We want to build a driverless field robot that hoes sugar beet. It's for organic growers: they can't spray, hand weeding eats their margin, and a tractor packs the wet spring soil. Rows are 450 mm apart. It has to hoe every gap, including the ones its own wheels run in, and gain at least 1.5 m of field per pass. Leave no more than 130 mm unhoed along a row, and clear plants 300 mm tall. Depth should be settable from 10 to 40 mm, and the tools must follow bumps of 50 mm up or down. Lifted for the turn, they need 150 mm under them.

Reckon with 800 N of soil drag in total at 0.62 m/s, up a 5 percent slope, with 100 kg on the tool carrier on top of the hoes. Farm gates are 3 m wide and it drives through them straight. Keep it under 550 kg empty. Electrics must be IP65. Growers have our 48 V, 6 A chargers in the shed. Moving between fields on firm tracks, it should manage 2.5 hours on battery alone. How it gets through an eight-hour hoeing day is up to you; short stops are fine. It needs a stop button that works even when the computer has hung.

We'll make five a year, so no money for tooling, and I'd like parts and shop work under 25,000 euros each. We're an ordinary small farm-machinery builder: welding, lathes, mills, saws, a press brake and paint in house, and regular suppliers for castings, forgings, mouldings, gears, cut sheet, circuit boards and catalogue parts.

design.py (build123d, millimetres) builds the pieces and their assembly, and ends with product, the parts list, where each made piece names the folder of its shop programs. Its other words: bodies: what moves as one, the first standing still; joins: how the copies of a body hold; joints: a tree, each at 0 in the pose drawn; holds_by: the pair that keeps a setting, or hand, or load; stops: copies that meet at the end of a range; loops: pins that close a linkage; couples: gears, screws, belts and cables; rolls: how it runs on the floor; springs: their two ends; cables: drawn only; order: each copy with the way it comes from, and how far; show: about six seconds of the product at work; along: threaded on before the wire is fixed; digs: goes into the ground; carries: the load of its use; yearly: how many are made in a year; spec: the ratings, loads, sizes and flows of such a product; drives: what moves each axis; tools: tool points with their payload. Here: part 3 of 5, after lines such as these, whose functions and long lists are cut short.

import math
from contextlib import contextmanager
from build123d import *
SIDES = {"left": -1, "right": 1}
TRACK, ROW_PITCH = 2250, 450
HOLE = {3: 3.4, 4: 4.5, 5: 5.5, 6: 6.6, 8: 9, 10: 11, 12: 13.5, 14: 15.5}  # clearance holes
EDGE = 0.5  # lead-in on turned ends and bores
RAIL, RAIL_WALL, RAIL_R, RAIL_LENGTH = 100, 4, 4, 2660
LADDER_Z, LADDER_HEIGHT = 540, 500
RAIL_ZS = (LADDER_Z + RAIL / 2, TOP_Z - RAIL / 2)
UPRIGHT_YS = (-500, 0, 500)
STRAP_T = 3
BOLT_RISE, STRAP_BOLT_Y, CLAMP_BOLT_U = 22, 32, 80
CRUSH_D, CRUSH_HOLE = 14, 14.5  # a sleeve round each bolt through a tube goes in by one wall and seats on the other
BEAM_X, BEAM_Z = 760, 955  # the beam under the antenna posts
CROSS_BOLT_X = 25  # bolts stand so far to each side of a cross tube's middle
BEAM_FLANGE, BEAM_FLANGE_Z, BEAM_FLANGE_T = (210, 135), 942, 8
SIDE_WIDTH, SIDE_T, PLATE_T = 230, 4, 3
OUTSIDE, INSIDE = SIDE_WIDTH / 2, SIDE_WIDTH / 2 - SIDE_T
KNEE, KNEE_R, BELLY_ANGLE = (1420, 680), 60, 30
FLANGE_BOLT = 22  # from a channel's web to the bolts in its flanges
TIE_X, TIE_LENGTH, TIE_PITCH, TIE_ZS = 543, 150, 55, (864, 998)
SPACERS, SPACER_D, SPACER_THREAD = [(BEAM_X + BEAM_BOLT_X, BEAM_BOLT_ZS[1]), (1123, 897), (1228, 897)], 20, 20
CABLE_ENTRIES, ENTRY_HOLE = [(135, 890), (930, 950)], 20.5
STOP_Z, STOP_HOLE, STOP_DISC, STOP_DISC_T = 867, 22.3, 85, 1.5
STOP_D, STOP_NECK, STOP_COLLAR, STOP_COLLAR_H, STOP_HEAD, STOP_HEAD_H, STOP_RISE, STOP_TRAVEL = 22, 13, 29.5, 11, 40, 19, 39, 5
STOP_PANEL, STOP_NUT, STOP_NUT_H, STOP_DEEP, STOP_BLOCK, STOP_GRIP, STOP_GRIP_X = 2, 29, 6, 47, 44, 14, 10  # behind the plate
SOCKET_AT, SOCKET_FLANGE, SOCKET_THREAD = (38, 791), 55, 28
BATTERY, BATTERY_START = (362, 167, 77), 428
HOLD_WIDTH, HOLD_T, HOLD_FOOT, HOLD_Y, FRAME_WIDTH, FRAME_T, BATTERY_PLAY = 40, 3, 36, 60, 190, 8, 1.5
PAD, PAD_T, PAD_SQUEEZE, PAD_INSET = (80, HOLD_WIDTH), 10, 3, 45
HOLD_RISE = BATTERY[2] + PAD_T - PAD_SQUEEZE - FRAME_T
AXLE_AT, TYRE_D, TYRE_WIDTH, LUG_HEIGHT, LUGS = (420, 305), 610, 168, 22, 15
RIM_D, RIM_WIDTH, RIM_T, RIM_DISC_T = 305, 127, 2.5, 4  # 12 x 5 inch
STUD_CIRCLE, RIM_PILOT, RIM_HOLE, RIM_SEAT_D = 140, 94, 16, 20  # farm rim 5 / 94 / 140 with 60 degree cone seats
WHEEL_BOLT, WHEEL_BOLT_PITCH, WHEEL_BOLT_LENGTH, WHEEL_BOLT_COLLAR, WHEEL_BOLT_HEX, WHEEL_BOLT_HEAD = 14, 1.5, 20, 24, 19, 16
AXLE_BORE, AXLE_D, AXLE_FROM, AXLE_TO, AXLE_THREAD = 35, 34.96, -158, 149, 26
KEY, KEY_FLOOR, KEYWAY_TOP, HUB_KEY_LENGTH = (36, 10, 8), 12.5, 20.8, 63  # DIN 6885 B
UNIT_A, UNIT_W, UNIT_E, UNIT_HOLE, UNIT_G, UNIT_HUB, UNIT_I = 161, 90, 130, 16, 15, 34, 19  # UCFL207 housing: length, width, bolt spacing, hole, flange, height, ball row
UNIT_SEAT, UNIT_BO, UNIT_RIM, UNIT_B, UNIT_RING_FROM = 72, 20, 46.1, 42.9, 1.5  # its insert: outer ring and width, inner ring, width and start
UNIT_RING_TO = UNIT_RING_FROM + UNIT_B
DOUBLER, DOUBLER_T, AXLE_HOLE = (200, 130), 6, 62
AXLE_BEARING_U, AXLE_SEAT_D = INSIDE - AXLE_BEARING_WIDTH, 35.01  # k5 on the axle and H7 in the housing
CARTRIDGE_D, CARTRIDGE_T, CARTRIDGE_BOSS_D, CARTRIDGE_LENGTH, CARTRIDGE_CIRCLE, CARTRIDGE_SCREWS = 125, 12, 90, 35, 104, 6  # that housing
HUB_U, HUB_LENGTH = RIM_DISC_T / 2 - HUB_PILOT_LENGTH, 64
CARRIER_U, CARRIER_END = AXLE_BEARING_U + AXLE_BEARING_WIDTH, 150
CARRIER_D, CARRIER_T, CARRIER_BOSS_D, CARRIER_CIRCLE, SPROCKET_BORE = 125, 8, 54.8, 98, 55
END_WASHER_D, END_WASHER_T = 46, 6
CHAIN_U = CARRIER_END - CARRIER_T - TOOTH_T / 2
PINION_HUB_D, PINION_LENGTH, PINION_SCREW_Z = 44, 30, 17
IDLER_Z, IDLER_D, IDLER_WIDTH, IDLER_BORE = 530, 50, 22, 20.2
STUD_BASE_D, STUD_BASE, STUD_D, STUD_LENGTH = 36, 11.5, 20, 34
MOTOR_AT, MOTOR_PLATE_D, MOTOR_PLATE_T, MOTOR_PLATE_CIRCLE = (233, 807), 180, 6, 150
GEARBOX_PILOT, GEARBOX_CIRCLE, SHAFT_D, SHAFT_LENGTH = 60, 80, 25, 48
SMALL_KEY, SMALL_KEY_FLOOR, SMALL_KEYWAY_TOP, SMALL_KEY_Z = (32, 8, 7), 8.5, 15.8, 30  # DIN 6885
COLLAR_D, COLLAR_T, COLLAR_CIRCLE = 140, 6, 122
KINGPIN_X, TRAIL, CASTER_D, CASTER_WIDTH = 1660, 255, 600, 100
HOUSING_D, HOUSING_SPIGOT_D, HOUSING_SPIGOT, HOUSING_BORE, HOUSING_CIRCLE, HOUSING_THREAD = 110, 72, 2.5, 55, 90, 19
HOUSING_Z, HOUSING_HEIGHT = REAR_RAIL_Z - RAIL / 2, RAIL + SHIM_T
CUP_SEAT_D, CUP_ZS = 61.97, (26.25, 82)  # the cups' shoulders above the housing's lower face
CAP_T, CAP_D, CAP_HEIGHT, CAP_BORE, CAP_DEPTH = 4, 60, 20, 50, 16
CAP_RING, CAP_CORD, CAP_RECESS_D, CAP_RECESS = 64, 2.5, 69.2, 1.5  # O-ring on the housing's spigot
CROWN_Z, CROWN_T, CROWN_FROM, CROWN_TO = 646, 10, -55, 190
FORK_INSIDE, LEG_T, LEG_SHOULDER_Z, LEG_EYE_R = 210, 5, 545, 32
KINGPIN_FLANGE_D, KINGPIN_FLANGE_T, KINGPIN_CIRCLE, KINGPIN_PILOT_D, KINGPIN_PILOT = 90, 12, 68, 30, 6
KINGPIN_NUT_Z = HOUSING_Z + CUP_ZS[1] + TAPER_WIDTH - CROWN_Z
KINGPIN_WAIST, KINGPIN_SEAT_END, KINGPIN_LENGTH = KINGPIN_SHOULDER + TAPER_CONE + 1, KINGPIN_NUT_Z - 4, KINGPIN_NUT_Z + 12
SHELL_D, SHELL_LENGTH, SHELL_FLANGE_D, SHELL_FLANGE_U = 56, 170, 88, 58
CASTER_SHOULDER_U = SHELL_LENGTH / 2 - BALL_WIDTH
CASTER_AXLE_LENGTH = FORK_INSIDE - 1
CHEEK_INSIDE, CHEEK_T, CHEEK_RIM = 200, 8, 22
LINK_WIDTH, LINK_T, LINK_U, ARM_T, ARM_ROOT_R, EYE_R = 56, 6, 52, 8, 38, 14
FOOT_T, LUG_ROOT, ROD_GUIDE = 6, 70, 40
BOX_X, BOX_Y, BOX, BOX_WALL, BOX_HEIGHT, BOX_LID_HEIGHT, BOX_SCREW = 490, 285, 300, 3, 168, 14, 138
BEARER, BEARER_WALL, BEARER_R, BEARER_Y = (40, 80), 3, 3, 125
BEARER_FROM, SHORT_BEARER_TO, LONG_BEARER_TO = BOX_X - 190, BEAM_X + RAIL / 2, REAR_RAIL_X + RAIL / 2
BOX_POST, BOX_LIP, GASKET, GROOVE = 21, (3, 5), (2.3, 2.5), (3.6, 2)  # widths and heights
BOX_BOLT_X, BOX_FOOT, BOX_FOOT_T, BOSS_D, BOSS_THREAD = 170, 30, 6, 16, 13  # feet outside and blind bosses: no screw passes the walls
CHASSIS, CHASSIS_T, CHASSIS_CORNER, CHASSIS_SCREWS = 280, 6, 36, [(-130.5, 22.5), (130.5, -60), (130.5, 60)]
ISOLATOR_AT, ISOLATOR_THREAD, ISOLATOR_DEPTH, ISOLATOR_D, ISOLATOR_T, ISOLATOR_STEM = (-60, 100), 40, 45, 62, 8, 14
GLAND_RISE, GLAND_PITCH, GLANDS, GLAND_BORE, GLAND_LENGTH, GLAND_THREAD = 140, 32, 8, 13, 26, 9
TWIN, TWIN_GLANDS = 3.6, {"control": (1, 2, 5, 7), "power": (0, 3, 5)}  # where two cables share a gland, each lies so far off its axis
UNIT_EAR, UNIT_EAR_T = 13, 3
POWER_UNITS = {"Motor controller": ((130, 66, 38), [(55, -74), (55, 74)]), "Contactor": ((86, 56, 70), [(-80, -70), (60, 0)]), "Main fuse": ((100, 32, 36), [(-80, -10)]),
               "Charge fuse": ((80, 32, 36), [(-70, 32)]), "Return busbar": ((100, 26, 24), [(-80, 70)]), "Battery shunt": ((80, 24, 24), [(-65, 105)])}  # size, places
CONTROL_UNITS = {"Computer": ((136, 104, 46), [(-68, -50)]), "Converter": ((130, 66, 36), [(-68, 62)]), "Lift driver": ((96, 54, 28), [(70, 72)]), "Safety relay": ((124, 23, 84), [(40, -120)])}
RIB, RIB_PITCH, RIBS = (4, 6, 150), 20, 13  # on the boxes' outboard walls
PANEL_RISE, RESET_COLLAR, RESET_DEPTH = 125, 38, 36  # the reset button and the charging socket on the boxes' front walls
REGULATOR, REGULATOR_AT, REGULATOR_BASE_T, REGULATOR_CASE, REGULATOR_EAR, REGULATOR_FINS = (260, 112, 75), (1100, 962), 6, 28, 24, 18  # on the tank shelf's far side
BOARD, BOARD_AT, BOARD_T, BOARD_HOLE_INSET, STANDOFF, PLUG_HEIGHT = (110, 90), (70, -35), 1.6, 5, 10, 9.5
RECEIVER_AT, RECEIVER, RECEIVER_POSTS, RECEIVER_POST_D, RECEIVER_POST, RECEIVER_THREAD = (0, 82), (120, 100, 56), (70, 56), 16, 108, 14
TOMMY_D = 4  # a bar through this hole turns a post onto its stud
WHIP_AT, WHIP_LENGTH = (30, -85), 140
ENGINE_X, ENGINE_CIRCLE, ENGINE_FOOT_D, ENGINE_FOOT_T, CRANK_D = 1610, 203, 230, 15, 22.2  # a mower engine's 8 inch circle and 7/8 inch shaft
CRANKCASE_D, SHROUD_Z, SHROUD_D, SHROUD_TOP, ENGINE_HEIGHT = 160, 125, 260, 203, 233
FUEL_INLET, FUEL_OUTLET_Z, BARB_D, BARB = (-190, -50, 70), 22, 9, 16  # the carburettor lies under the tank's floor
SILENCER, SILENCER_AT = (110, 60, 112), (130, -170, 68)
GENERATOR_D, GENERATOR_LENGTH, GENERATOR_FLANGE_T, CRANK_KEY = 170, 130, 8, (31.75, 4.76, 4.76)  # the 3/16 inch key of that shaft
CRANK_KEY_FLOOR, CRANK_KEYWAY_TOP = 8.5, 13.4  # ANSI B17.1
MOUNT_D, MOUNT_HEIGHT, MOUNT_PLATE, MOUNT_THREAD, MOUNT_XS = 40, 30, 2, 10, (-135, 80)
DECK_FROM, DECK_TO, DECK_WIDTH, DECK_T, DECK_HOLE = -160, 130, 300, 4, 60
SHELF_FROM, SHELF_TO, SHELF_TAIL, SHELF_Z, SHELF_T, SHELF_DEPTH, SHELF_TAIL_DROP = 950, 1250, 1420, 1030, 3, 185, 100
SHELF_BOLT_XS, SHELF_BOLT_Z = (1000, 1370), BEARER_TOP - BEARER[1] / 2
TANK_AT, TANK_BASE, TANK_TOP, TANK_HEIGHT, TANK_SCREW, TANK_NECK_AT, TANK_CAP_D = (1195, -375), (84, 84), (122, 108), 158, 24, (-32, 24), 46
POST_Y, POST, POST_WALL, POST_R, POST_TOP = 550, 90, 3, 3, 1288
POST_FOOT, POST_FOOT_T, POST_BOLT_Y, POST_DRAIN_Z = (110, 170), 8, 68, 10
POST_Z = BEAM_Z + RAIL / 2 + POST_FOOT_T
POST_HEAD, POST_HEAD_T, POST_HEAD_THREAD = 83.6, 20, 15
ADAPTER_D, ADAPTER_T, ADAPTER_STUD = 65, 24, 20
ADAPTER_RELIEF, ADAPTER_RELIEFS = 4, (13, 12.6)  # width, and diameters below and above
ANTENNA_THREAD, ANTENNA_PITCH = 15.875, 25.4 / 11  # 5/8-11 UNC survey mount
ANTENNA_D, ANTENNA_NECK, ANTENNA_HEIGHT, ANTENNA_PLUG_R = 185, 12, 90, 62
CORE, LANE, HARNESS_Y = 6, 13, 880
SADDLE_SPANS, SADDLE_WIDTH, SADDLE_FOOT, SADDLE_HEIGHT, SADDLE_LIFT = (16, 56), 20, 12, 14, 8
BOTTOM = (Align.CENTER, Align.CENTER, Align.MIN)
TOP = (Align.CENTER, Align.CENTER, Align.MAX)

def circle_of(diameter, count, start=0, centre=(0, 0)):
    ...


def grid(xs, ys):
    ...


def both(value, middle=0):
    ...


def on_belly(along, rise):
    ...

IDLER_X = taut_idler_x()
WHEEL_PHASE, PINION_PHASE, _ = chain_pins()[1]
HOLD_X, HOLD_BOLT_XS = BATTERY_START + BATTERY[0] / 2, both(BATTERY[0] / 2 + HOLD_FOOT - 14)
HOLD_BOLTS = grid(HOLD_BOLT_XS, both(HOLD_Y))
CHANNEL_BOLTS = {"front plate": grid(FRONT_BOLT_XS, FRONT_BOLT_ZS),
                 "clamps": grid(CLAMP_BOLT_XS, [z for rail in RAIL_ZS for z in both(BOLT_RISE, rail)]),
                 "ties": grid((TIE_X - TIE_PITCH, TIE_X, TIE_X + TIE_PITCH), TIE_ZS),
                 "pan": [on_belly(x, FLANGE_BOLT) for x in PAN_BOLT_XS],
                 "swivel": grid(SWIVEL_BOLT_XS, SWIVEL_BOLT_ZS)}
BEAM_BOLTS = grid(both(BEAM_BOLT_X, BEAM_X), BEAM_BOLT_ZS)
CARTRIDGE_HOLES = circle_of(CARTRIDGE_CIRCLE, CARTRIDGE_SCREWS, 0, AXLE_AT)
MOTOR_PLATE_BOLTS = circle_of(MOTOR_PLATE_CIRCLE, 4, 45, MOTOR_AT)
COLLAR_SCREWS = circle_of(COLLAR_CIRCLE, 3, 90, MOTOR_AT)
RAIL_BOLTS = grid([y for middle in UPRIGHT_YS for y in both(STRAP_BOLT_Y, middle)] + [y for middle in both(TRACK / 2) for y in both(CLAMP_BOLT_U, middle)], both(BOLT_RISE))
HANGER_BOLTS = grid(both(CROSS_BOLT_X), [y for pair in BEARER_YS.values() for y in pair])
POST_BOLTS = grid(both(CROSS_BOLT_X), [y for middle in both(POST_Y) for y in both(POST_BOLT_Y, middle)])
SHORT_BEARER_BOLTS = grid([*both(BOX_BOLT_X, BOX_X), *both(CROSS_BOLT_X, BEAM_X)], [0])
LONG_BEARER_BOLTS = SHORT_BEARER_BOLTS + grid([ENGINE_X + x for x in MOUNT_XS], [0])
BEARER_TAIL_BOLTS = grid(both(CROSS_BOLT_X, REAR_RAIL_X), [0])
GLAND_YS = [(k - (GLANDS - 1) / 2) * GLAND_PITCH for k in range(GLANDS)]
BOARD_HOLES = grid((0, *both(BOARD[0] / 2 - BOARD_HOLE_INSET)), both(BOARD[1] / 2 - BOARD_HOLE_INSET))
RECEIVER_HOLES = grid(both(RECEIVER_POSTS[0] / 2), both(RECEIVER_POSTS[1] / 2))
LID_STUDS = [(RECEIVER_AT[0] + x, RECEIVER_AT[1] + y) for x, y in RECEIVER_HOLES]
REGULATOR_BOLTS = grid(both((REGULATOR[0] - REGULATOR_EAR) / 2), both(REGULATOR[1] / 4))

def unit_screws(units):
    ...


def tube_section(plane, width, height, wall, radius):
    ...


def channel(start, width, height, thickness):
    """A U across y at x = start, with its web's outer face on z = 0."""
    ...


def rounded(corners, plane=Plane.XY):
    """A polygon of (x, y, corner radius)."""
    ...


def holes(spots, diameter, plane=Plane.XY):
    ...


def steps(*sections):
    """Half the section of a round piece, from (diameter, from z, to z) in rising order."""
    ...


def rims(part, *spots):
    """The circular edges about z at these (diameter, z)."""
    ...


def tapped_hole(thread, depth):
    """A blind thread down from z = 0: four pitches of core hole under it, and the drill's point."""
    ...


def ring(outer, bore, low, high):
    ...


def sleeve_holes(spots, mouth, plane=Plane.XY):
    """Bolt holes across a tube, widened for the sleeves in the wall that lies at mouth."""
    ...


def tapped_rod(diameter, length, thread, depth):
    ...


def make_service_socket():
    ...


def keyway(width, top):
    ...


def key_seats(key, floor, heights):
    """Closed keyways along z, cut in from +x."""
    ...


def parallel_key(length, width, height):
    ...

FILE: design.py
# ---------------------------------------------------------------- bearers, boxes and electrics

def make_long_bearer():
    with BuildPart() as tube:
        extrude(tube_section(Plane.YZ.offset(BEARER_FROM), *BEARER, BEARER_WALL, BEARER_R), LONG_BEARER_TO - BEARER_FROM)
        add(sleeve_holes(LONG_BEARER_BOLTS, BEARER[1] / 2), mode=Mode.SUBTRACT)
        add(sleeve_holes(BEARER_TAIL_BOLTS, -BEARER[1] / 2), mode=Mode.SUBTRACT)
        add(sleeve_holes(grid(SHELF_BOLT_XS, [0]), BEARER[0] / 2, Plane.XZ), mode=Mode.SUBTRACT)
    return tube.part


def make_short_bearer():
    with BuildPart() as tube:
        extrude(tube_section(Plane.YZ.offset(BEARER_FROM), *BEARER, BEARER_WALL, BEARER_R), SHORT_BEARER_TO - BEARER_FROM)
        add(sleeve_holes(SHORT_BEARER_BOLTS, BEARER[1] / 2), mode=Mode.SUBTRACT)
    return tube.part


def make_bearer_sleeve():
    return ring(CRUSH_D, HOLE[8], BEARER_WALL - BEARER[1], 0)


def make_shelf_sleeve():
    return ring(CRUSH_D, HOLE[8], BEARER_WALL - BEARER[0], 0)


BOX_SCREWS = grid(both(BOX_SCREW), both(BOX_SCREW))
BOX_BOLTS = grid(both(BOX_BOLT_X), both(BEARER_Y))


def box_room(wall, z):
    """What lies inside a wall of this thickness and the corner posts."""
    with BuildSketch(Plane.XY.offset(z)) as room:
        Rectangle(BOX - 2 * wall, BOX - 2 * wall)
        with GridLocations(BOX, BOX, 2, 2):
            Rectangle(2 * (BOX_POST + wall - BOX_WALL), 2 * (BOX_POST + wall - BOX_WALL), mode=Mode.SUBTRACT)
    return room.sketch


def rim_band(width, height, z):
    """Along the middle of the box's rim."""
    outer, inner = both(width / 2, (BOX_WALL + BOX_LIP[0]) / 2)
    with BuildPart() as band:
        extrude(box_room(outer, z), height)
        extrude(box_room(inner, z), height, mode=Mode.SUBTRACT)
    return band.part


def enclosure(side):
    with BuildPart() as box:
        with BuildSketch():
            RectangleRounded(BOX, BOX, 8)
        extrude(amount=BOX_HEIGHT)
        extrude(box_room(BOX_WALL, BOX_WALL), BOX_HEIGHT - BOX_WALL - BOX_LIP[1], mode=Mode.SUBTRACT)
        extrude(box_room(BOX_WALL + BOX_LIP[0], BOX_WALL * 2), BOX_HEIGHT, mode=Mode.SUBTRACT)
        with Locations(*[(x, y, BOX_HEIGHT) for x, y in BOX_SCREWS]):
            Hole(6 / 2, 16)  # M6
        with BuildSketch():
            with Locations(*[(math.copysign(BOX_BOLT_X - 4, x), y) for x, y in BOX_BOLTS]):
                RectangleRounded(BOX_FOOT + 8, BOX_FOOT, 2)
            add(holes(BOX_BOLTS, HOLE[8]), mode=Mode.SUBTRACT)
        extrude(amount=BOX_FOOT_T)
        extrude(holes(CHASSIS_SCREWS, BOSS_D), -BOSS_THREAD)
        extrude(holes(CHASSIS_SCREWS, 6, Plane.XY.offset(BOX_WALL)), -BOSS_THREAD, mode=Mode.SUBTRACT)  # M6
        extrude(holes(grid(GLAND_YS, [GLAND_RISE]), ENTRY_HOLE, Plane.YZ), BOX, mode=Mode.SUBTRACT)
        with Locations((0, side * (BOX + RIB[1]) / 2, BOX_HEIGHT / 2)):
            with GridLocations(RIB_PITCH, 0, RIBS, 1):
                Box(*RIB)
    return box.part


def make_control_enclosure():
    with BuildPart() as box:
        add(enclosure(SIDES["left"]))
        extrude(holes([(0, PANEL_RISE)], STOP_HOLE, Plane.YZ), -BOX, mode=Mode.SUBTRACT)
    return box.part


def make_power_enclosure():
    with BuildPart() as box:
        add(enclosure(SIDES["right"]))
        extrude(holes([ISOLATOR_AT], ISOLATOR_THREAD + 0.5, Plane.XZ), -BOX, mode=Mode.SUBTRACT)
        extrude(holes([ISOLATOR_AT], ISOLATOR_D + 8, Plane.XZ.offset(-BOX / 2)), -RIB[1], mode=Mode.SUBTRACT)  # spot face
        extrude(holes([(0, PANEL_RISE)], SOCKET_THREAD + 0.5, Plane.YZ), -BOX, mode=Mode.SUBTRACT)
    return box.part


def make_reset_button():
    """Its plunger moves under a sealed rubber cap"""
    with BuildPart() as button:
        revolve(steps((STOP_D, -RESET_DEPTH, 0), (RESET_COLLAR, 0, 6), (STOP_D + 2, 6, 15)), Axis.Z)
        fillet(rims(button, (RESET_COLLAR, 6), (STOP_D + 2, 15)), 3)
    return button.part


def make_reset_nut():
    with BuildPart() as nut:
        extrude(hexagon(STOP_D + 5), STOP_NUT_H)
        Hole(STOP_D / 2)
    return nut.part


def make_charging_socket():
    return make_service_socket()


def make_isolator_body():
    with BuildPart() as body:
        revolve(steps((ISOLATOR_THREAD, -ISOLATOR_DEPTH, 0), (ISOLATOR_D, 0, ISOLATOR_T)), Axis.Z)
        fillet(rims(body, (ISOLATOR_D, ISOLATOR_T)), 3)
        revolve(steps((ISOLATOR_STEM + 0.2, -12, ISOLATOR_T)), Axis.Z, mode=Mode.SUBTRACT)
    return body.part


def make_isolator_key():
    with BuildPart() as key:
        with Locations((0, 0, ISOLATOR_T + 0.2)):
            Box(ISOLATOR_D - 8, ISOLATOR_STEM + 2, 22, align=BOTTOM)
        fillet(key.edges().filter_by(Axis.Z), 6)
        revolve(steps((ISOLATOR_STEM, -11.8, ISOLATOR_T + 1)), Axis.Z)
    return key.part


def make_isolator_nut():
    with BuildPart() as nut:
        extrude(hexagon(ISOLATOR_THREAD + 8), 7)
        Hole(ISOLATOR_THREAD / 2)
    return nut.part


def box_lid():
    with BuildPart() as part:
        with BuildSketch():
            RectangleRounded(BOX, BOX, 8)
        extrude(amount=BOX_LID_HEIGHT)
        fillet(part.faces().sort_by(Axis.Z)[-1].edges(), 2)
        extrude(box_room(BOX_WALL + BOX_LIP[0], 0), BOX_LID_HEIGHT - BOX_WALL, mode=Mode.SUBTRACT)
        add(rim_band(*GROOVE, 0), mode=Mode.SUBTRACT)
        with Locations(*BOX_SCREWS):
            Hole(HOLE[6] / 2)
    return part.part


def make_box_gasket():
    return rim_band(*GASKET, GROOVE[1] - GASKET[1])


def make_power_box_lid():
    return box_lid()


def make_control_box_lid():
    with BuildPart() as part:
        add(box_lid())
        extrude(holes([*LID_STUDS, WHIP_AT], BOSS_D + 4), BOX_LID_HEIGHT)
        extrude(holes(LID_STUDS, 6, Plane.XY.offset(BOX_WALL)), BOX_LID_HEIGHT, mode=Mode.SUBTRACT)  # M6, blind
        with Locations(WHIP_AT):
            Hole(12 / 2)  # M12 x 1
    return part.part


def chassis(threads):
    with BuildPart() as plate:
        with BuildSketch() as outline:
            Rectangle(CHASSIS, CHASSIS)
            chamfer(outline.vertices(), CHASSIS_CORNER)
            add(holes(CHASSIS_SCREWS, HOLE[6]), mode=Mode.SUBTRACT)
            for thread, spots in threads.items():
                add(holes(spots, thread), mode=Mode.SUBTRACT)
        extrude(amount=CHASSIS_T)
    return plate.part


def make_power_chassis():
    return chassis({4: unit_screws(POWER_UNITS)})


def make_control_chassis():
    return chassis({4: unit_screws(CONTROL_UNITS), 3: [(BOARD_AT[0] + x, BOARD_AT[1] + y) for x, y in BOARD_HOLES]})


def electric_unit(name, fins=0):
    """A cased unit on two ears, with its terminals on top."""
    length, width, height = {**POWER_UNITS, **CONTROL_UNITS}[name][0]
    with BuildPart() as unit:
        Box(length, width, UNIT_EAR_T, align=BOTTOM)
        Box(length - 2 * UNIT_EAR, width, height - 6, align=BOTTOM)
        if fins:
            with Locations((0, 0, height - 12)):
                with GridLocations(0, width / (fins + 1), 1, fins):
                    Box(length, 3, 6, align=BOTTOM, mode=Mode.SUBTRACT)
        with Locations((0, 0, height - 12)):
            Box(length / 2, width * 0.6, 12, align=BOTTOM)
        with GridLocations(length - UNIT_EAR, 0, 2, 1):
            Hole(HOLE[4] / 2)
    return unit.part


def make_motor_controller():
    return electric_unit("Motor controller", 6)


def make_charge_regulator():
    """Potted in its own heat sink; the fins stand upright in the open air."""
    length, width, height = REGULATOR
    case = length - 2 * REGULATOR_EAR
    with BuildPart() as regulator:
        Box(length, width, REGULATOR_BASE_T, align=BOTTOM)
        Box(case, width, REGULATOR_CASE, align=BOTTOM)
        with GridLocations((case - 2) / (REGULATOR_FINS - 1), 0, REGULATOR_FINS, 1):
            Box(2, width, height, align=BOTTOM)
        with Locations(*REGULATOR_BOLTS):
            Hole(HOLE[8] / 2)
    return regulator.part


def make_charge_fuse():
    return electric_unit("Charge fuse")


def make_battery_shunt():
    return electric_unit("Battery shunt")


def make_safety_relay():
    return electric_unit("Safety relay")


def make_contactor():
    return electric_unit("Contactor")


def make_main_fuse():
    return electric_unit("Main fuse")


def make_return_busbar():
    return electric_unit("Return busbar")


def make_computer():
    return electric_unit("Computer", 10)


def make_converter():
    return electric_unit("Converter", 6)


def make_lift_driver():
    return electric_unit("Lift driver")


def make_safety_board():
    with BuildPart() as board:
        with BuildSketch():
            Rectangle(*BOARD)
            add(holes(BOARD_HOLES, 3.2), mode=Mode.SUBTRACT)
        extrude(amount=BOARD_T)
    return board.part


def make_board_standoff():
    with BuildPart() as standoff:
        with BuildSketch():
            RegularPolygon(5.5 / 2, 6, major_radius=False)
        extrude(amount=STANDOFF)
        Cylinder(3 / 2, 5, align=TOP)
        with Locations((0, 0, STANDOFF)):
            Hole(3 / 2, 7)
    return standoff.part


def gland(passages):
    with BuildPart() as part:
        revolve(steps((20, -GLAND_THREAD, 0), (19, 0, 8), (23, 8, GLAND_LENGTH)), Axis.Z)
        fillet(rims(part, (23, GLAND_LENGTH)), 4)
        extrude(hexagon(24), 4)
        extrude(passages, GLAND_LENGTH, both=True, mode=Mode.SUBTRACT)
    return part.part


def make_cable_gland():
    return gland(holes([(0, 0)], GLAND_BORE))


def make_twin_gland():
    return gland(holes(grid(both(TWIN), [0]), CORE + 0.4))


def saddle(span):
    """A bridge along x on two adhesive feet."""
    with BuildPart() as part:
        Box(span + 2 * SADDLE_FOOT, SADDLE_WIDTH, 2, align=BOTTOM)
        Box(span + 4, SADDLE_WIDTH, SADDLE_HEIGHT + 2, align=BOTTOM)
        Box(span, SADDLE_WIDTH, SADDLE_HEIGHT, align=BOTTOM, mode=Mode.SUBTRACT)
    return part.part


def make_cable_saddle():
    return saddle(SADDLE_SPANS[0])


def make_harness_saddle():
    return saddle(SADDLE_SPANS[1])


def make_gland_nut():
    with BuildPart() as nut:
        extrude(hexagon(24), 5)
        Hole(20 / 2)
    return nut.part


def make_receiver_post():
    with BuildPart() as post:
        add(tapped_rod(RECEIVER_POST_D, RECEIVER_POST, 6, RECEIVER_THREAD))
        extrude(holes([(0, RECEIVER_POST / 2)], TOMMY_D, Plane.YZ), RECEIVER_POST_D, both=True, mode=Mode.SUBTRACT)
    return post.part


def make_receiver_tray():
    with BuildPart() as tray:
        with BuildSketch():
            RectangleRounded(RECEIVER[0] + 30, RECEIVER[1], 8)
            add(holes(RECEIVER_HOLES, HOLE[6]), mode=Mode.SUBTRACT)
            add(holes(grid(both(RECEIVER[0] / 2 + 7), both(RECEIVER[1] / 4)), 5), mode=Mode.SUBTRACT)  # M5
        extrude(amount=COLLAR_T)
    return tray.part


def make_receiver():
    with BuildPart() as receiver:
        Box(*RECEIVER, align=BOTTOM)
        fillet(receiver.edges().filter_by(Axis.Z) + receiver.faces().sort_by(Axis.Z)[-1].edges(), 10)
        Box(RECEIVER[0] + 28, RECEIVER[1] - 24, 3, align=BOTTOM)
        Box(RECEIVER[0] - 24, RECEIVER[1] - 24, 6, align=BOTTOM, mode=Mode.SUBTRACT)
        with Locations(*grid(both(RECEIVER[0] / 2 + 7), both(RECEIVER[1] / 4))):
            Hole(HOLE[5] / 2)
    return receiver.part

def make_modem_antenna():
    with BuildPart() as whip:
        revolve(steps((12, -BOX_LID_HEIGHT, 0), (26, 0, 22), (9, 22, WHIP_LENGTH - 40), (14, WHIP_LENGTH - 40, WHIP_LENGTH)), Axis.Z)
        fillet(rims(whip, (26, 22), (14, WHIP_LENGTH)), 5)
    return whip.part


def make_antenna_post():
    height = POST_TOP - POST_Z
    with BuildPart() as post:
        extrude(tube_section(Plane.XY, POST, POST, POST_WALL, POST_R), height)
        for plane in (Plane.XZ, Plane.YZ):
            extrude(holes([(0, height - POST_HEAD_T / 2)], HOLE[6], plane), POST, both=True, mode=Mode.SUBTRACT)
        extrude(holes([(0, POST_DRAIN_Z)], HOLE[6], Plane.YZ), POST, mode=Mode.SUBTRACT)
    return post.part


def make_post_foot():
    with BuildPart() as foot:
        with BuildSketch():
            RectangleRounded(*POST_FOOT, 10)
            add(holes(grid(both(CROSS_BOLT_X), both(POST_BOLT_Y)), HOLE[8]), mode=Mode.SUBTRACT)
        extrude(amount=POST_FOOT_T)
    return foot.part


def make_post_head():
    with BuildPart() as head:
        with BuildSketch():
            RectangleRounded(POST_HEAD, POST_HEAD, 3)
            Circle(16 / 2, mode=Mode.SUBTRACT)  # M16
        extrude(amount=POST_HEAD_T)
        with PolarLocations(POST_HEAD / 2, 4):
            with Locations(Location((0, 0, POST_HEAD_T / 2), (0, 90, 0))):
                add(tapped_hole(6, POST_HEAD_THREAD), mode=Mode.SUBTRACT)
    return head.part


def make_antenna_adapter():
    relief, (below, above) = ADAPTER_RELIEF, ADAPTER_RELIEFS
    with BuildPart() as adapter:
        revolve(steps((16, -ADAPTER_STUD, -relief), (below, -relief, 0), (ADAPTER_D, 0, ADAPTER_T), (above, ADAPTER_T, ADAPTER_T + relief), (ANTENNA_THREAD, ADAPTER_T + relief, ADAPTER_T + ADAPTER_STUD)), Axis.Z)
        chamfer(rims(adapter, (16, -ADAPTER_STUD), (ANTENNA_THREAD, ADAPTER_T + ADAPTER_STUD), (ADAPTER_D, 0), (ADAPTER_D, ADAPTER_T)), 3 * EDGE)
    return adapter.part


def make_antenna():
    r, seam = ANTENNA_D / 2, 50
    with BuildPart() as antenna:
        with BuildSketch(Plane.XZ):
            with BuildLine():
                Polyline((0, 0), (20, 0), (20, ANTENNA_NECK), (r - 16, ANTENNA_NECK), (r - 3, seam - 4), (r, seam - 4), (r, seam + 4))
                TangentArc((0, ANTENNA_HEIGHT), (r, seam + 4), tangent=(1, 0))
                Line((0, ANTENNA_HEIGHT), (0, 0))
            make_face()
        revolve(axis=Axis.Z)
        Hole(ANTENNA_THREAD / 2, ADAPTER_STUD + 4)
        with Locations((ANTENNA_PLUG_R, 0, 0)):
            Cylinder(6, ANTENNA_NECK, align=BOTTOM)  # TNC socket
    return antenna.part


# ---------------------------------------------------------------- generator set

ENGINE_BOLTS = circle_of(ENGINE_CIRCLE, 3, 180)
MOUNTS = grid(MOUNT_XS, both(BEARER_Y))


def make_engine_deck():
    with BuildPart() as deck:
        with BuildSketch():
            with Locations((DECK_FROM, 0)):
                RectangleRounded(DECK_TO - DECK_FROM, DECK_WIDTH, 20, align=(Align.MIN, Align.CENTER))
            Circle(DECK_HOLE / 2, mode=Mode.SUBTRACT)
            add(holes(ENGINE_BOLTS + MOUNTS, HOLE[8]), mode=Mode.SUBTRACT)
        extrude(amount=DECK_T)
    return deck.part


def make_engine_block():
    with BuildPart() as block:
        revolve(steps((DECK_HOLE - 0.4, -2, 0), (ENGINE_FOOT_D, 0, ENGINE_FOOT_T), (CRANKCASE_D, ENGINE_FOOT_T, SHROUD_Z)), Axis.Z)
        with Locations((110, 0, 78)):
            Box(160, 76, 70)  # cylinder and head
            with GridLocations(12, 0, 6, 1):
                with Locations((15, 0, 0)):
                    Box(3, 104, 90)  # cooling fins
        with Locations((200, 0, 80)):
            Box(30, 64, 60)  # rocker cover
        with Locations((-130, -10, 90)):
            Box(120, 140, 70)  # carburettor and governor
        with Locations(Location(FUEL_INLET, (0, -90, 0))):
            Cylinder(BARB_D / 2, BARB, align=BOTTOM)
        with Locations(Location((SILENCER_AT[0] + 36, 0, 78), (90, 0, 0))):
            Cylinder(12, -SILENCER_AT[1] - SILENCER[1] / 2, align=BOTTOM)  # exhaust stub
        revolve(steps((25.1, -2, 25), (CRANKCASE_D - 16, 25, SHROUD_Z - 15), (25.1, SHROUD_Z - 15, SHROUD_Z)), Axis.Z, mode=Mode.SUBTRACT)
        extrude(holes(ENGINE_BOLTS, 8), ENGINE_FOOT_T, mode=Mode.SUBTRACT)  # M8
    return block.part


def make_engine_shroud():
    with BuildPart() as shroud:
        with BuildSketch(Plane.XY.offset(SHROUD_Z)):
            Circle(SHROUD_D / 2)
            with Locations((95, 0)):
                RectangleRounded(190, 170, 30)
            with Locations((-135, 0)):
                RectangleRounded(130, 180, 22)  # air cleaner
        extrude(amount=SHROUD_TOP - SHROUD_Z)
        chamfer(shroud.faces().sort_by(Axis.Z)[-1].edges(), 8)
        with Locations((0, 0, SHROUD_TOP)):
            Cone(112, 82, ENGINE_HEIGHT - SHROUD_TOP, align=BOTTOM)  # recoil starter
            with PolarLocations(104, 18):
                Box(34, 9, ENGINE_HEIGHT - SHROUD_TOP - 8, align=BOTTOM, mode=Mode.SUBTRACT)
        with Locations((122, 0, SHROUD_TOP)):
            Box(18, 70, 14, align=BOTTOM)  # the starter's handle
        with Locations((-165, 45, SHROUD_TOP)):
            Cylinder(22, 20, align=BOTTOM)  # air cleaner's knob
        revolve(steps((CRANKCASE_D - 10, SHROUD_Z, SHROUD_TOP - 12)), Axis.Z, mode=Mode.SUBTRACT)
    return shroud.part


def make_engine_silencer():
    with BuildPart() as silencer:
        with Locations(SILENCER_AT):
            Box(*SILENCER)
        fillet(silencer.edges(), 14)
        with Locations(Plane.XZ.offset(SILENCER[1] / 2 - SILENCER_AT[1]) * Pos(SILENCER_AT[0], SILENCER_AT[2])):
            with GridLocations(40, 18, 2, 4):
                Box(30, 7, 8, mode=Mode.SUBTRACT)  # the guard's slots
    return silencer.part


def make_crankshaft():
    with BuildPart() as crank:
        revolve(steps((CRANK_D, -62, -3), (25, -3, 25.2), (110, 25.2, SHROUD_Z - 15.2), (25, SHROUD_Z - 15.2, SHROUD_Z + 12), (CRANKCASE_D - 20, SHROUD_Z + 12, SHROUD_Z + 50)), Axis.Z)
        extrude(key_seats(CRANK_KEY, CRANK_KEY_FLOOR, [-40]), CRANK_KEY[2], mode=Mode.SUBTRACT)
    return crank.part


def make_crank_key():
    return parallel_key(*CRANK_KEY)


def make_generator_housing():
    with BuildPart() as housing:
        revolve(steps((GENERATOR_D, -GENERATOR_LENGTH, -GENERATOR_FLANGE_T), (ENGINE_FOOT_D, -GENERATOR_FLANGE_T, 0), (DECK_HOLE - 0.4, 0, 1.5)), Axis.Z)
        fillet(rims(housing, (GENERATOR_D, -GENERATOR_LENGTH)), 10)
        revolve(steps((20.1, 6 - GENERATOR_LENGTH, 20 - GENERATOR_LENGTH), (112, 20 - GENERATOR_LENGTH, -24), (40.1, -24, 1.5)), Axis.Z, mode=Mode.SUBTRACT)
        extrude(holes(ENGINE_BOLTS, HOLE[8]), -GENERATOR_FLANGE_T, mode=Mode.SUBTRACT)
    return housing.part


def make_generator_rotor():
    with BuildPart() as rotor:
        revolve(steps((20, 7 - GENERATOR_LENGTH, 20.2 - GENERATOR_LENGTH), (110, 20.2 - GENERATOR_LENGTH, -24.2), (40, -24.2, -4)), Axis.Z)
        Hole(CRANK_D / 2 + 0.02, 62)
        extrude(keyway(CRANK_KEY[1], CRANK_KEYWAY_TOP), -62, mode=Mode.SUBTRACT)
    return rotor.part


def make_mount_plate():
    with BuildPart() as plate:
        revolve(steps((MOUNT_D - 0.6, 0, MOUNT_PLATE), (12.5, MOUNT_PLATE, MOUNT_THREAD + 1)), Axis.Z)
        Hole(8 / 2, MOUNT_THREAD)  # M8
    return plate.part


def make_mount_rubber():
    with BuildPart() as rubber:
        revolve(steps((MOUNT_D, MOUNT_PLATE, MOUNT_HEIGHT - MOUNT_PLATE)), Axis.Z)
        with Locations((0, 0, 0), (0, 0, MOUNT_HEIGHT)):
            Hole(12.5 / 2, MOUNT_THREAD + 1)
    return rubber.part


def make_tank_shelf():
    """Upside down, astride the two bearers; its sides run on past the top as gussets."""
    width = 2 * BEARER_Y + BEARER[0] + 2 * SHELF_T
    side = [(SHELF_FROM, 2 * SHELF_T, 0), (SHELF_TO, 2 * SHELF_T, 0), (SHELF_TO, 5 * SHELF_T, 0), (SHELF_TAIL, SHELF_TAIL_DROP, 15), (SHELF_TAIL, SHELF_DEPTH, 8), (SHELF_FROM, SHELF_DEPTH, 8)]
    with BuildPart() as shelf:
        extrude(channel(SHELF_FROM, width, 3 * SHELF_T, SHELF_T), SHELF_TO - SHELF_FROM)
        for y in both((width - SHELF_T) / 2):
            extrude(rounded(side, Plane.XZ.offset(y)), SHELF_T / 2, both=True)
        extrude(holes(grid(SHELF_BOLT_XS, [SHELF_Z - SHELF_BOLT_Z]), HOLE[8], Plane.XZ), width, both=True, mode=Mode.SUBTRACT)
        extrude(holes([(REGULATOR_AT[0] + x, SHELF_Z - REGULATOR_AT[1] + z) for x, z in REGULATOR_BOLTS], HOLE[8], Plane.XZ), width, mode=Mode.SUBTRACT)
        extrude(holes(grid(both(TANK_SCREW, TANK_AT[0]), both(TANK_SCREW, -BOX_Y - TANK_AT[1])), HOLE[6]), SHELF_T, mode=Mode.SUBTRACT)
    return shelf.part


def make_fuel_tank():
    with BuildPart() as tank:
        for inset, floor, mode in ((0, 0, Mode.ADD), (3, 14, Mode.SUBTRACT)):
            for z, (length, width) in ((floor, TANK_BASE), (TANK_HEIGHT - inset, TANK_TOP)):
                with BuildSketch(Plane.XY.offset(z)):
                    RectangleRounded(length - 2 * inset, width - 2 * inset, 16 - inset)
            loft(mode=mode)
        with Locations(Location((TANK_BASE[0] / 2 + 1, 0, FUEL_OUTLET_Z), (0, 90, 0))):
            Cylinder(BARB_D / 2, BARB, align=BOTTOM)
            Cylinder(2, 2 * BARB, mode=Mode.SUBTRACT)
        with Locations((*TANK_NECK_AT, TANK_HEIGHT)):
            Cylinder(TANK_CAP_D / 2 - 4, 22, align=BOTTOM)
            Hole(TANK_CAP_D / 2 - 7, 22)
        with GridLocations(2 * TANK_SCREW, 2 * TANK_SCREW, 2, 2):
            Hole(6 / 2, 12)  # M6 inserts
    return tank.part


def make_tank_cap():
    with BuildPart() as cap:
        revolve(steps((TANK_CAP_D, 6, 40), (14, 40, 54)), Axis.Z)  # with its breather
        fillet(rims(cap, (TANK_CAP_D, 40)), 10)
        Hole(TANK_CAP_D / 2 - 4, 22)
    return cap.part


# ---------------------------------------------------------------- standard fasteners

HEXAGONS = {8: (13, 5.3), 10: (16, 6.4), 12: (18, 7.5), 14: (21, 8.8)}  # ISO 4017: across flats, head height
BUTTONS = {4: (7.6, 2.2, 2.5), 5: (9.5, 2.75, 3), 6: (10.5, 3.3, 4), 8: (14, 4.4, 5)}  # ISO 7380: head diameter, height, key
CAPS = {3: (5.5, 2.5), 4: (7, 3), 6: (10, 5), 8: (13, 6)}  # ISO 4762: head diameter, key
NUTS = {8: (6.8, 9.2), 10: (8.4, 11.4), 14: (12.8, 17)}  # ISO 7040: hexagon's height, whole height
WASHERS = {"Washer": (16, 8.4, 1.6), "Idler washer": (30, 10.5, 2.5)}  # outside, bore, thickness


def hexagon(across, z=0):
    with BuildSketch(Plane.XY.offset(z)) as outline:
        RegularPolygon(across / 2, 6, major_radius=False)
    return outline.sketch


def hex_bolt(thread, length):
    with BuildPart() as bolt:
        extrude(hexagon(HEXAGONS[thread][0]), HEXAGONS[thread][1])
        Cylinder(thread / 2, length, align=TOP)
    return bolt.part


def button_screw(thread, length):
    head, height, key = BUTTONS[thread]
    with BuildPart() as screw:
        with BuildSketch(Plane.XZ):
            with BuildLine():
                Polyline((0.2 * head, height), (0, height), (0, -length), (thread / 2, -length), (thread / 2, 0), (head / 2, 0), (head / 2, 0.15 * height))
                RadiusArc((head / 2, 0.15 * height), (0.2 * head, height), -0.6 * head)
            make_face()
        revolve(axis=Axis.Z)
        extrude(hexagon(key, height), -0.6 * height, mode=Mode.SUBTRACT)
    return screw.part


def cap_screw(thread, length):
    with BuildPart() as screw:
        revolve(steps((thread, -length, 0), (CAPS[thread][0], 0, thread)), Axis.Z)
        extrude(hexagon(CAPS[thread][1], thread), -0.55 * thread, mode=Mode.SUBTRACT)
    return screw.part


def set_screw(thread, length):
    with BuildPart() as screw:
        Cylinder(thread / 2, length, align=TOP)
        extrude(hexagon(thread / 2), -thread / 2, mode=Mode.SUBTRACT)
    return screw.part


def lock_nut(thread):
    with BuildPart() as nut:
        extrude(hexagon(HEXAGONS[thread][0]), NUTS[thread][0])
        Cylinder(0.46 * HEXAGONS[thread][0], NUTS[thread][1], align=BOTTOM)
        Hole(thread / 2)
    return nut.part


SCREWS = {"Plate screw": ("ISO7380", 8, 20), "Beam screw, thread lock": ("ISO7380", 8, 25), "Small screw, nylon patch": ("ISO7380", 5, 10), "Box screw": ("ISO4762", 6, 25), "Board screw, thread lock": ("ISO4762", 3, 6), "Set screw, thread lock": ("ISO4026", 6, 10),
          "Fixing screw, thread lock": ("ISO7380", 8, 20), "Short screw, thread lock": ("ISO7380", 8, 12), "Lid screw, thread lock": ("ISO7380", 4, 6), "Collar screw, thread lock": ("ISO7380", 4, 10),
          "Post screw, thread lock": ("ISO7380", 6, 16), "Tank screw, thread lock": ("ISO7380", 6, 12), "Unit screw, thread lock": ("ISO4762", 4, 8), "Sprocket screw, thread lock": ("ISO4762", 8, 16),
          "Cap screw, thread lock": ("ISO4762", 8, 20), "Engine screw, thread lock": ("ISO4762", 8, 25), "Pin screw, thread lock": ("ISO4017", 10, 25), "Axle screw, thread lock": ("ISO4017", 12, 30),
          "Cross bolt": ("ISO4017", 8, 55), "Mount bolt, thread lock": ("ISO4017", 8, 90), "Box bolt": ("ISO4017", 8, 100), "Frame bolt": ("ISO4017", 8, 120), "Foot bolt": ("ISO4017", 8, 130), "Bearer bolt": ("ISO4017", 8, 200),
          "Hoe bolt": ("ISO4017", 10, 35), "Bearing bolt": ("ISO4017", 14, 45),
          "Idler bolt, thread lock": ("ISO4017", 10, 55), "Post stud, thread lock": ("ISO4026", 6, 20), "Strap screw": ("ISO7380", 8, 25), "Share screw": ("ISO7380", 8, 25), "Pivot bolt": ("ISO4017", 8, 80)}
HIGH_TENSILE = ("Sprocket screw, thread lock", "Idler bolt, thread lock", "Hoe bolt", "Hoe nut")  # class 10.9; the others are A2-70
LOCK_NUTS = {"Lock nut": 8, "Hoe nut": 10, "Bearing nut": 14}


def make_fastener(name):
    if name in LOCK_NUTS:
        return lock_nut(LOCK_NUTS[name])
    if name in WASHERS:
        return ring(*WASHERS[name][:2], 0, WASHERS[name][2])
    standard, thread, length = SCREWS[name]
    return {"ISO7380": button_screw, "ISO4762": cap_screw, "ISO4017": hex_bolt, "ISO4026": set_screw}[standard](thread, length)


# ---------------------------------------------------------------- where each copy goes, in the order of assembly

UP, DOWN, AHEAD, AFT, LEFT, RIGHT = (0, 0, 1), (0, 0, -1), (-1, 0, 0), (1, 0, 0), (0, -1, 0), (0, 1, 0)
PLACES, BODIES, JOINS, STEPS = {}, {"frame": []}, [], [[]]


def facing(point, z_dir, x_dir=None):
    return Plane(point, x_dir=x_dir or (UP if z_dir in (AHEAD, AFT) else AFT), z_dir=z_dir).location


def heading(angle):
    """A direction in the side view, turned up from the tail."""
    return math.cos(math.radians(angle)), 0, math.sin(math.radians(angle))


def side_y(side, u=0):
    return side * (TRACK / 2 + u)


def flat(spot, *faces):
    """An upright plate between two y, with its own origin at (x, z)."""
    return facing((spot[0], max(faces), spot[1]), LEFT)


def axis_of(place):
    return [round(v, 6) + 0 for v in Plane(place).z_dir]


def copies(piece, places, body="frame"):
    places = places if isinstance(places, list) else [places]
    first = len(PLACES.setdefault(piece, [])) + 1
    PLACES[piece] += places
    names = [f"{piece}-{first + k}" for k in range(len(places))]
    BODIES.setdefault(body, []).extend(names)
    return names


def step(names, way=None, travel=0, **how):
    STEPS[-1].append({"put": names, **({"from": list(way), "travel": travel} if way else {}), **how})
    return names


def fit(piece, places, way=None, travel=0, body="frame", **how):
    return step(copies(piece, places, body), way, travel, **how)


def fit_unit(parts, place, way=None, travel=0):
    """The parts of one bought unit, {piece: body}, which share an origin."""
    return step([name for piece, body in parts.items() for name in copies(piece, place, body)], way, travel)


def screw(piece, places, body="frame"):
    return fit(piece, places, axis_of(places[0]), SCREWS[piece][2] + 10, body)


def bolt(piece, places, grip, nut="Lock nut", body="frame", opening=None, back=0):
    screw(piece, places, body)
    nuts(piece, places, grip, nut, body, opening, back)


def nuts(piece, places, grip, nut="Lock nut", body="frame", opening=None, back=0):
    """opening: the whole way by which the nuts come in sideways; back: how much nearer to the wall they keep on it."""
    seats = [place * Pos(0, 0, -grip) * Rot(180, 0, 0) for place in places]
    way, tip = Vector(axis_of(seats[0])), SCREWS[piece][2] - grip + 1
    if opening:
        past_bolt = [opening.normalized() * 15, way * -back] if back else []
        fit(nut, seats, body=body, path=[list(move) for move in (way * tip, *past_bolt, opening)])
    else:
        fit(nut, seats, way, tip + 5, body)


def join(names, to, kind):
    JOINS.extend([name, other, kind] for name in names for other in to)


@contextmanager
def aside(name, way, travel, *further):
    """What is fitted within is built as a group, and then put in as one; further: more moves on its way out."""
    STEPS.append([])
    yield
    group = STEPS.pop()
    how = {"path": [[travel * v for v in way], *further]} if further else {"from": list(way), "travel": travel}
    STEPS[-1] += [{"group": name, "steps": group}, {"put": ["@" + name], **how}]


def sleeves(piece, tube, spots, mouth, plane=Plane.XY):
    places = [tube * plane.location * Pos(*spot, mouth) * Rot(0 if mouth > 0 else 180, 0, 0) for spot in spots]
    fit(piece, places, axis_of(places[0]), 2 * abs(mouth) + 10)


def build_rail(z):
    rail = Pos(RAIL / 2, 0, z)
    fit("Front rail", rail)
    sleeves("Rail sleeve", rail, RAIL_BOLTS, -RAIL / 2, Plane.YZ)


def build_ladder():
    middle = LADDER_Z + LADDER_HEIGHT / 2
    build_rail(RAIL_ZS[0])
    for k, y in enumerate(UPRIGHT_YS):
        with aside(f"upright {k + 1}", UP, RAIL + 10):
            upright = fit("Upright", Pos(RAIL / 2, y, middle))
            for x, way in ((0, AHEAD), (RAIL, AFT)):
                join(fit("Upright strap", facing((x, y, middle), way, RIGHT), way, 20), upright, "weld")
    with aside("upper rail", UP, RAIL + 10):
        build_rail(RAIL_ZS[1])
    with aside("actuator foot", AFT, 20):
        plate = fit("Foot plate", facing((RAIL + STRAP_T, 0, RAIL_ZS[1]), AFT, RIGHT))
        join(fit("Foot lug", flat((0, 0), ARM_T / 2), AFT, 20), plate, "weld")
    heads = lambda y, rail: [facing((-STRAP_T, *spot), AHEAD) for spot in grid(both(STRAP_BOLT_Y, y), both(BOLT_RISE, rail))]
    bolt("Frame bolt", [head for at in grid(UPRIGHT_YS, RAIL_ZS) if at != (0, RAIL_ZS[1]) for head in heads(*at)], RAIL + 2 * STRAP_T)
    bolt("Foot bolt", heads(0, RAIL_ZS[1]), RAIL + 2 * STRAP_T + FOOT_T)


def build_beam():
    """For welding, two pivot pins are screwed between the cheeks to set their distance, which the order leaves out"""
    place = Pos(BEAM_X, 0, BEAM_Z)
    beam = fit("Middle beam", place)
    for side in SIDES.values():
        join(fit("Lift cheek", flat((0, 0), side * CHEEK_INSIDE / 2, side * (CHEEK_INSIDE / 2 + CHEEK_T)), (0, side, 0), TRACK / 2), beam, "weld")
        join(fit("Beam flange", flat((BEAM_X, BEAM_FLANGE_Z), side_y(side, -OUTSIDE), side_y(side, -OUTSIDE - BEAM_FLANGE_T)), (0, side, 0), 20), beam, "weld")
    sleeves("Rail sleeve", place, HANGER_BOLTS, -RAIL / 2)
    sleeves("Rail sleeve", place, POST_BOLTS, RAIL / 2)


def outboard(side, spot, u, turn=0):
    return facing((spot[0], side_y(side, u), spot[1]), (0, side, 0), heading(turn))


def inboard(side, spot, u, turn=0):
    return facing((spot[0], side_y(side, u), spot[1]), (0, -side, 0), heading(turn))


def side_plate(side, spot, u, thickness):
    return flat(spot, side_y(side, u), side_y(side, u + thickness))


def build_swivel(name, side):
    """The lower cone is really pressed onto the kingpin, over the seal, and the upper one goes in after it"""
    y, top = side_y(side), HOUSING_Z + HOUSING_HEIGHT
    housing = fit("Swivel housing", Pos(KINGPIN_X, y, HOUSING_Z))
    for z, way in zip(CUP_ZS, (DOWN, UP)):
        cup, _ = fit_unit({"Taper bearing cup": "frame", "Taper bearing cone": f"{name} fork"}, facing((KINGPIN_X, y, HOUSING_Z + z), way), way, 40)
        join([cup], housing, "press")
    join(fit("Swivel seal", Pos(KINGPIN_X, y, HOUSING_Z - HOUSING_SPIGOT + EDGE), DOWN, 20), housing, "press")
    for z, way in ((HOUSING_Z, DOWN), (top, UP)):
        fit("Swivel channel", facing((KINGPIN_X, y, z), way), way, 20)
    screw("Cap screw, thread lock", [facing((*spot, HOUSING_Z - PLATE_T), DOWN) for spot in circle_of(HOUSING_CIRCLE, 4, 45, (KINGPIN_X, y))])


def build_caster(name, side):
    y, fork, wheel, top = side_y(side), f"{name} fork", f"{name} caster wheel", HOUSING_Z + HOUSING_HEIGHT + PLATE_T
    hub_at = (KINGPIN_X + TRAIL, CASTER_D / 2)
    cone = BODIES[fork][0]
    with aside(f"{name} caster", DOWN, KINGPIN_LENGTH):
        crown = fit("Fork crown", Pos(KINGPIN_X, y, CROWN_Z - CROWN_T), body=fork)
        for hand in (-1, 1):
            join(fit("Fork leg", flat((KINGPIN_X, 0), y + hand * FORK_INSIDE / 2, y + hand * (FORK_INSIDE / 2 + LEG_T)), (0, hand, 0), 20, fork), crown, "weld")
        join([cone], fit("Kingpin", Pos(KINGPIN_X, y, CROWN_Z), UP, 20, fork), "press")
        screw("Cap screw, thread lock", [facing((*spot, CROWN_Z - CROWN_T), DOWN) for spot in circle_of(KINGPIN_CIRCLE, 6, 0, (KINGPIN_X, y))], fork)
        with aside(f"{name} caster wheel", AFT, CASTER_D / 2):
            _, _, hub = fit_unit({"Caster tyre": wheel, "Caster rim": wheel, "Caster hub": wheel}, outboard(side, hub_at, 0))
            for hand, place in ((side, outboard), (-side, inboard)):
                way, u = (0, hand, 0), hand * side
                outer, _ = fit_unit({"Caster bearing outer ring": wheel, "Caster bearing inner ring": fork}, place(side, hub_at, u * CASTER_SHOULDER_U), way, 45)
                join([outer], [hub], "press")
                if hand == side:
                    fit("Caster axle", outboard(side, hub_at, 0), (0, -hand, 0), CASTER_AXLE_LENGTH, fork)
                fit("Caster spacer", place(side, hub_at, u * SHELL_LENGTH / 2), way, 30, fork)
        screw("Pin screw, thread lock", [outboard(side, hub_at, FORK_INSIDE / 2 + LEG_T)], fork)
        screw("Pin screw, thread lock", [inboard(side, hub_at, -FORK_INSIDE / 2 - LEG_T)], fork)
    fit("Kingpin nut", Pos(KINGPIN_X, y, CROWN_Z + KINGPIN_NUT_Z), UP, 30, fork)
    fit("Cap ring", Pos(KINGPIN_X, y, top + (CAP_RECESS + HOUSING_SPIGOT - PLATE_T) / 2), UP, 20)
    fit("Swivel cap", Pos(KINGPIN_X, y, top), UP, 20)
    screw("Cap screw, thread lock", [Pos(*spot, top + CAP_T) for spot in circle_of(HOUSING_CIRCLE, 4, 45, (KINGPIN_X, y))])


def build_front_plate(side):
    y = side_y(side)
    plate = fit("Front plate", facing((-PLATE_T, y, LADDER_Z + LADDER_HEIGHT / 2), AFT))
    if side > 0:
        join(fit("Blanking strip", facing((-PLATE_T, y, STOP_Z), AHEAD, RIGHT), AHEAD, 10), plate, "glue")
        return
    button = facing((-PLATE_T - STOP_DISC_T, y, STOP_Z), AHEAD)
    fit("Stop disc", button * Pos(0, 0, -STOP_DISC_T), AHEAD, 10)
    fit_unit({"Stop body": "frame", "Stop head": "stop head"}, button, AHEAD, 20)
    fit("Stop nut", button * Pos(0, 0, STOP_PANEL - STOP_DISC_T - PLATE_T), AFT, 20)
    fit("Stop contacts", button, AFT, 20)


def pan_place(side):
    x, z = on_belly(0, 0)
    return facing((x, side_y(side), z), heading(BELLY_ANGLE + 90), heading(BELLY_ANGLE))


def battery_place(side):
    return pan_place(side) * Pos(HOLD_X, 0, PLATE_T)


def build_pan(name, side):
    pan, lift = pan_place(side), heading(BELLY_ANGLE + 90)
    fit("Belly pan", pan)
    fit("Battery frame", battery_place(side), lift, 50)
    fit("Battery", battery_place(side), lift, 50)
    for k, y in enumerate(both(HOLD_Y)):
        with aside(f"{name} battery strap {k + 1}", lift, BATTERY[2] + 10):
            strap = battery_place(side) * Pos(0, y, FRAME_T)
            holder = fit("Battery strap", strap)
            join(fit("Battery pad", [strap * Pos(x, 0, HOLD_RISE) for x in both(BATTERY[0] / 2 - PAD_INSET)], heading(BELLY_ANGLE - 90), HOLD_RISE + 10), holder, "glue")
    bolt("Strap screw", [pan * Pos(HOLD_X + x, y, 0) * Rot(180, 0, 0) for x, y in HOLD_BOLTS], PLATE_T + FRAME_T + HOLD_T)


def bolt_channels(head):
    for name, spots in CHANNEL_BOLTS.items():
        if name == "clamps":
            screw("Plate screw", [head(spot) for spot in spots])  # their nuts follow once the rails are bolted
            continue
        for spot in spots:
            bolt("Plate screw", [head(spot)], SIDE_T + PLATE_T, opening=Vector(heading(BELLY_ANGLE + 90)) * 140 if name == "pan" else None, back=12)


def build_idler(name, side):
    at, out = (IDLER_X, IDLER_Z), (0, side, 0)
    fit("Idler stud", outboard(side, at, OUTSIDE), out, 20)
    fit("Idler roller", outboard(side, at, CHAIN_U - IDLER_WIDTH / 2), out, 30, f"{name} idler")
    fit("Idler washer", outboard(side, at, OUTSIDE + STUD_LENGTH), out, 10)
    screw("Idler bolt, thread lock", [outboard(side, at, OUTSIDE + STUD_LENGTH + WASHERS["Idler washer"][2])])
    fit("Idler nut plate", inboard(side, at, INSIDE), (0, -side, 0), 20)


def build_side_frame(name, side):
    y, wheel, out, inward = side_y(side), f"{name} wheel", (0, side, 0), (0, -side, 0)
    unit = {"Flange bearing housing": "frame", "Flange bearing outer ring": "frame", "Flange bearing inner ring": wheel}
    unit_bolts, unit_grip = circle_of(UNIT_E, 2, 0, AXLE_AT), SIDE_T + DOUBLER_T + UNIT_G

    fit("Outer plate", side_plate(side, (0, 0), INSIDE, SIDE_T))
    with aside(f"{name} axle bearing", inward, 20):
        shoulder = inboard(side, AXLE_AT, INSIDE)
        housing = fit("Axle bearing housing", shoulder)
        _, inner_ring = fit_unit({"Axle bearing outer ring": "frame", "Axle bearing inner ring": wheel}, shoulder, inward, CARTRIDGE_LENGTH + 10)
        join(fit("Bearing circlip", inboard(side, AXLE_AT, AXLE_BEARING_U, -90), inward, 20), housing, "snap")  # gap down, to drain
    screw("Fixing screw, thread lock", [outboard(side, spot, OUTSIDE) for spot in CARTRIDGE_HOLES])
    fit("Motor plate", side_plate(side, MOTOR_AT, OUTSIDE, MOTOR_PLATE_T), out, 20)
    bolt("Plate screw", [outboard(side, spot, OUTSIDE + MOTOR_PLATE_T) for spot in MOTOR_PLATE_BOLTS], MOTOR_PLATE_T + SIDE_T)
    build_idler(name, side)
    with aside(f"{name} front plate", inward, 20):
        build_front_plate(side)
    fit("Service socket", outboard(side, SOCKET_AT, OUTSIDE), out, 30)
    fit("Socket nut", inboard(side, SOCKET_AT, INSIDE - PLATE_T), inward, 25)
    fit("Rail clamp", [facing((RAIL, y, z), AFT) for z in RAIL_ZS], inward, 20)
    fit("Tie channel", [facing((TIE_X, y, TIE_ZS[0] - FLANGE_BOLT), UP), facing((TIE_X, y, TIE_ZS[1] + FLANGE_BOLT), DOWN)], inward, 20)
    with aside(f"{name} battery pan", inward, 20):
        build_pan(name, side)
    with aside(f"{name} swivel", inward, 20):
        build_swivel(name, side)
    fit("Spacer rod", [outboard(side, spot, -INSIDE) for spot in SPACERS], inward, 20)
    bolt_channels(lambda spot: outboard(side, spot, OUTSIDE))
    screw("Fixing screw, thread lock", [outboard(side, spot, OUTSIDE) for spot in SPACERS])
    key_at = lambda u: outboard(side, AXLE_AT, u, WHEEL_PHASE) * Pos(KEY_FLOOR, 0, 0)
    with aside(f"{name} wheel", inward, AXLE_TO + OUTSIDE):
        step(copies("Drive tyre", facing((AXLE_AT[0], y, AXLE_AT[1]), RIGHT, heading(WHEEL_PHASE)), wheel) + copies("Drive rim", outboard(side, AXLE_AT, 0, WHEEL_PHASE), wheel))
        with aside(f"{name} axle", out, -AXLE_FROM + 10):
            join([inner_ring], fit("Drive axle", outboard(side, AXLE_AT, AXLE_FROM, WHEEL_PHASE), body=wheel), "press")  # drawn in by its end thread, against the inner ring
            fit("Hub key", key_at(HUB_U + HUB_LENGTH / 2), heading(WHEEL_PHASE), 15, wheel)
            fit("Wheel hub", outboard(side, AXLE_AT, HUB_U, WHEEL_PHASE), inward, HUB_LENGTH - AXLE_FROM + 10, wheel)
            fit("Hub spacer", outboard(side, AXLE_AT, HUB_U + HUB_LENGTH), out, AXLE_TO, wheel)
        fit("Wheel bolt", [inboard(side, spot, -RIM_DISC_T / 2) for spot in circle_of(STUD_CIRCLE, 5, 36 + WHEEL_PHASE, AXLE_AT)], inward, WHEEL_BOLT_LENGTH + 10, wheel)
        fit("Axle sleeve", outboard(side, AXLE_AT, -OUTSIDE - UNIT_RING_FROM), inward, 170, wheel)
    with aside(f"{name} inner plate", inward, 70):
        fit("Inner plate", side_plate(side, (0, 0), -OUTSIDE, SIDE_T))
        for spot, piece in zip(CABLE_ENTRIES, ("Twin gland" if side < 0 else "Cable gland", "Twin gland")):
            fit(piece, inboard(side, spot, -OUTSIDE, 90), inward, 15)
        fit("Gland nut", [outboard(side, spot, -INSIDE) for spot in CABLE_ENTRIES], out, 15)
        fit("Bearing doubler", side_plate(side, AXLE_AT, -INSIDE, DOUBLER_T), out, 20)
        fit_unit(unit, inboard(side, AXLE_AT, -OUTSIDE), inward, 20)
        bolt("Bearing bolt", [outboard(side, spot, DOUBLER_T - INSIDE) for spot in unit_bolts], unit_grip, "Bearing nut")
    bolt_channels(lambda spot: inboard(side, spot, -OUTSIDE))
    screw("Fixing screw, thread lock", [inboard(side, spot, -OUTSIDE) for spot in SPACERS if spot not in BEAM_BOLTS])
    fit("Axle key", key_at(AXLE_TO - KEY[0] / 2), body=wheel, path=[[6 * v for v in heading(WHEEL_PHASE)], [0, 60 * side, 0]])
    build_caster(name, side)


def build_drive(name, side):
    wheel, pinion, rotor, out, inward = f"{name} wheel", f"{name} pinion", f"{name} rotor", (0, side, 0), (0, -side, 0)
    with aside(f"{name} wheel sprocket", out, 60):
        fit("Sprocket hub", outboard(side, AXLE_AT, CARRIER_U, WHEEL_PHASE), body=wheel)
        fit("Wheel sprocket", outboard(side, AXLE_AT, CHAIN_U, WHEEL_PHASE), inward, 50, wheel)
        screw("Sprocket screw, thread lock", [outboard(side, spot, CARRIER_END) for spot in circle_of(CARRIER_CIRCLE, 6, WHEEL_PHASE, AXLE_AT)], wheel)
    for end in (outboard(side, AXLE_AT, CARRIER_END), inboard(side, AXLE_AT, -OUTSIDE - UNIT_RING_TO)):
        fit("End washer", end, axis_of(end), 10, wheel)
        screw("Axle screw, thread lock", [end * Pos(0, 0, END_WASHER_T)], wheel)

    face, shaft = outboard(side, MOTOR_AT, OUTSIDE), outboard(side, MOTOR_AT, OUTSIDE, PINION_PHASE)
    fixed = [copy for piece in ("Gearbox housing", "Motor housing", "Motor stator", "Brake body", "Motor encoder", "Motor cover") for copy in copies(piece, face)]
    moving = copies("Gearbox output", shaft, pinion) + copies("Motor rotor", face, rotor) + copies("Brake disc", face, rotor) + copies("Brake release", face, f"{name} brake release")
    step(fixed + moving, inward, SIDE_WIDTH + SHAFT_LENGTH + 10)
    screw("Fixing screw, thread lock", [outboard(side, spot, OUTSIDE + MOTOR_PLATE_T) for spot in circle_of(GEARBOX_CIRCLE, 4, 0, MOTOR_AT)])
    fit("Motor collar", side_plate(side, MOTOR_AT, -OUTSIDE - COLLAR_T, COLLAR_T), inward, 70)
    screw("Collar screw, thread lock", [inboard(side, spot, -OUTSIDE - COLLAR_T) for spot in COLLAR_SCREWS])
    fit("Pinion key", shaft * Pos(SMALL_KEY_FLOOR, 0, SMALL_KEY_Z), heading(PINION_PHASE), 15, pinion)
    sprocket = outboard(side, MOTOR_AT, CHAIN_U, PINION_PHASE)
    fit("Motor sprocket", sprocket, out, 40, pinion)
    screw("Set screw, thread lock", [sprocket * Pos(0, -SHAFT_D / 2 - SCREWS["Set screw, thread lock"][2], PINION_SCREW_Z) * Rot(90, 0, 0)], pinion)
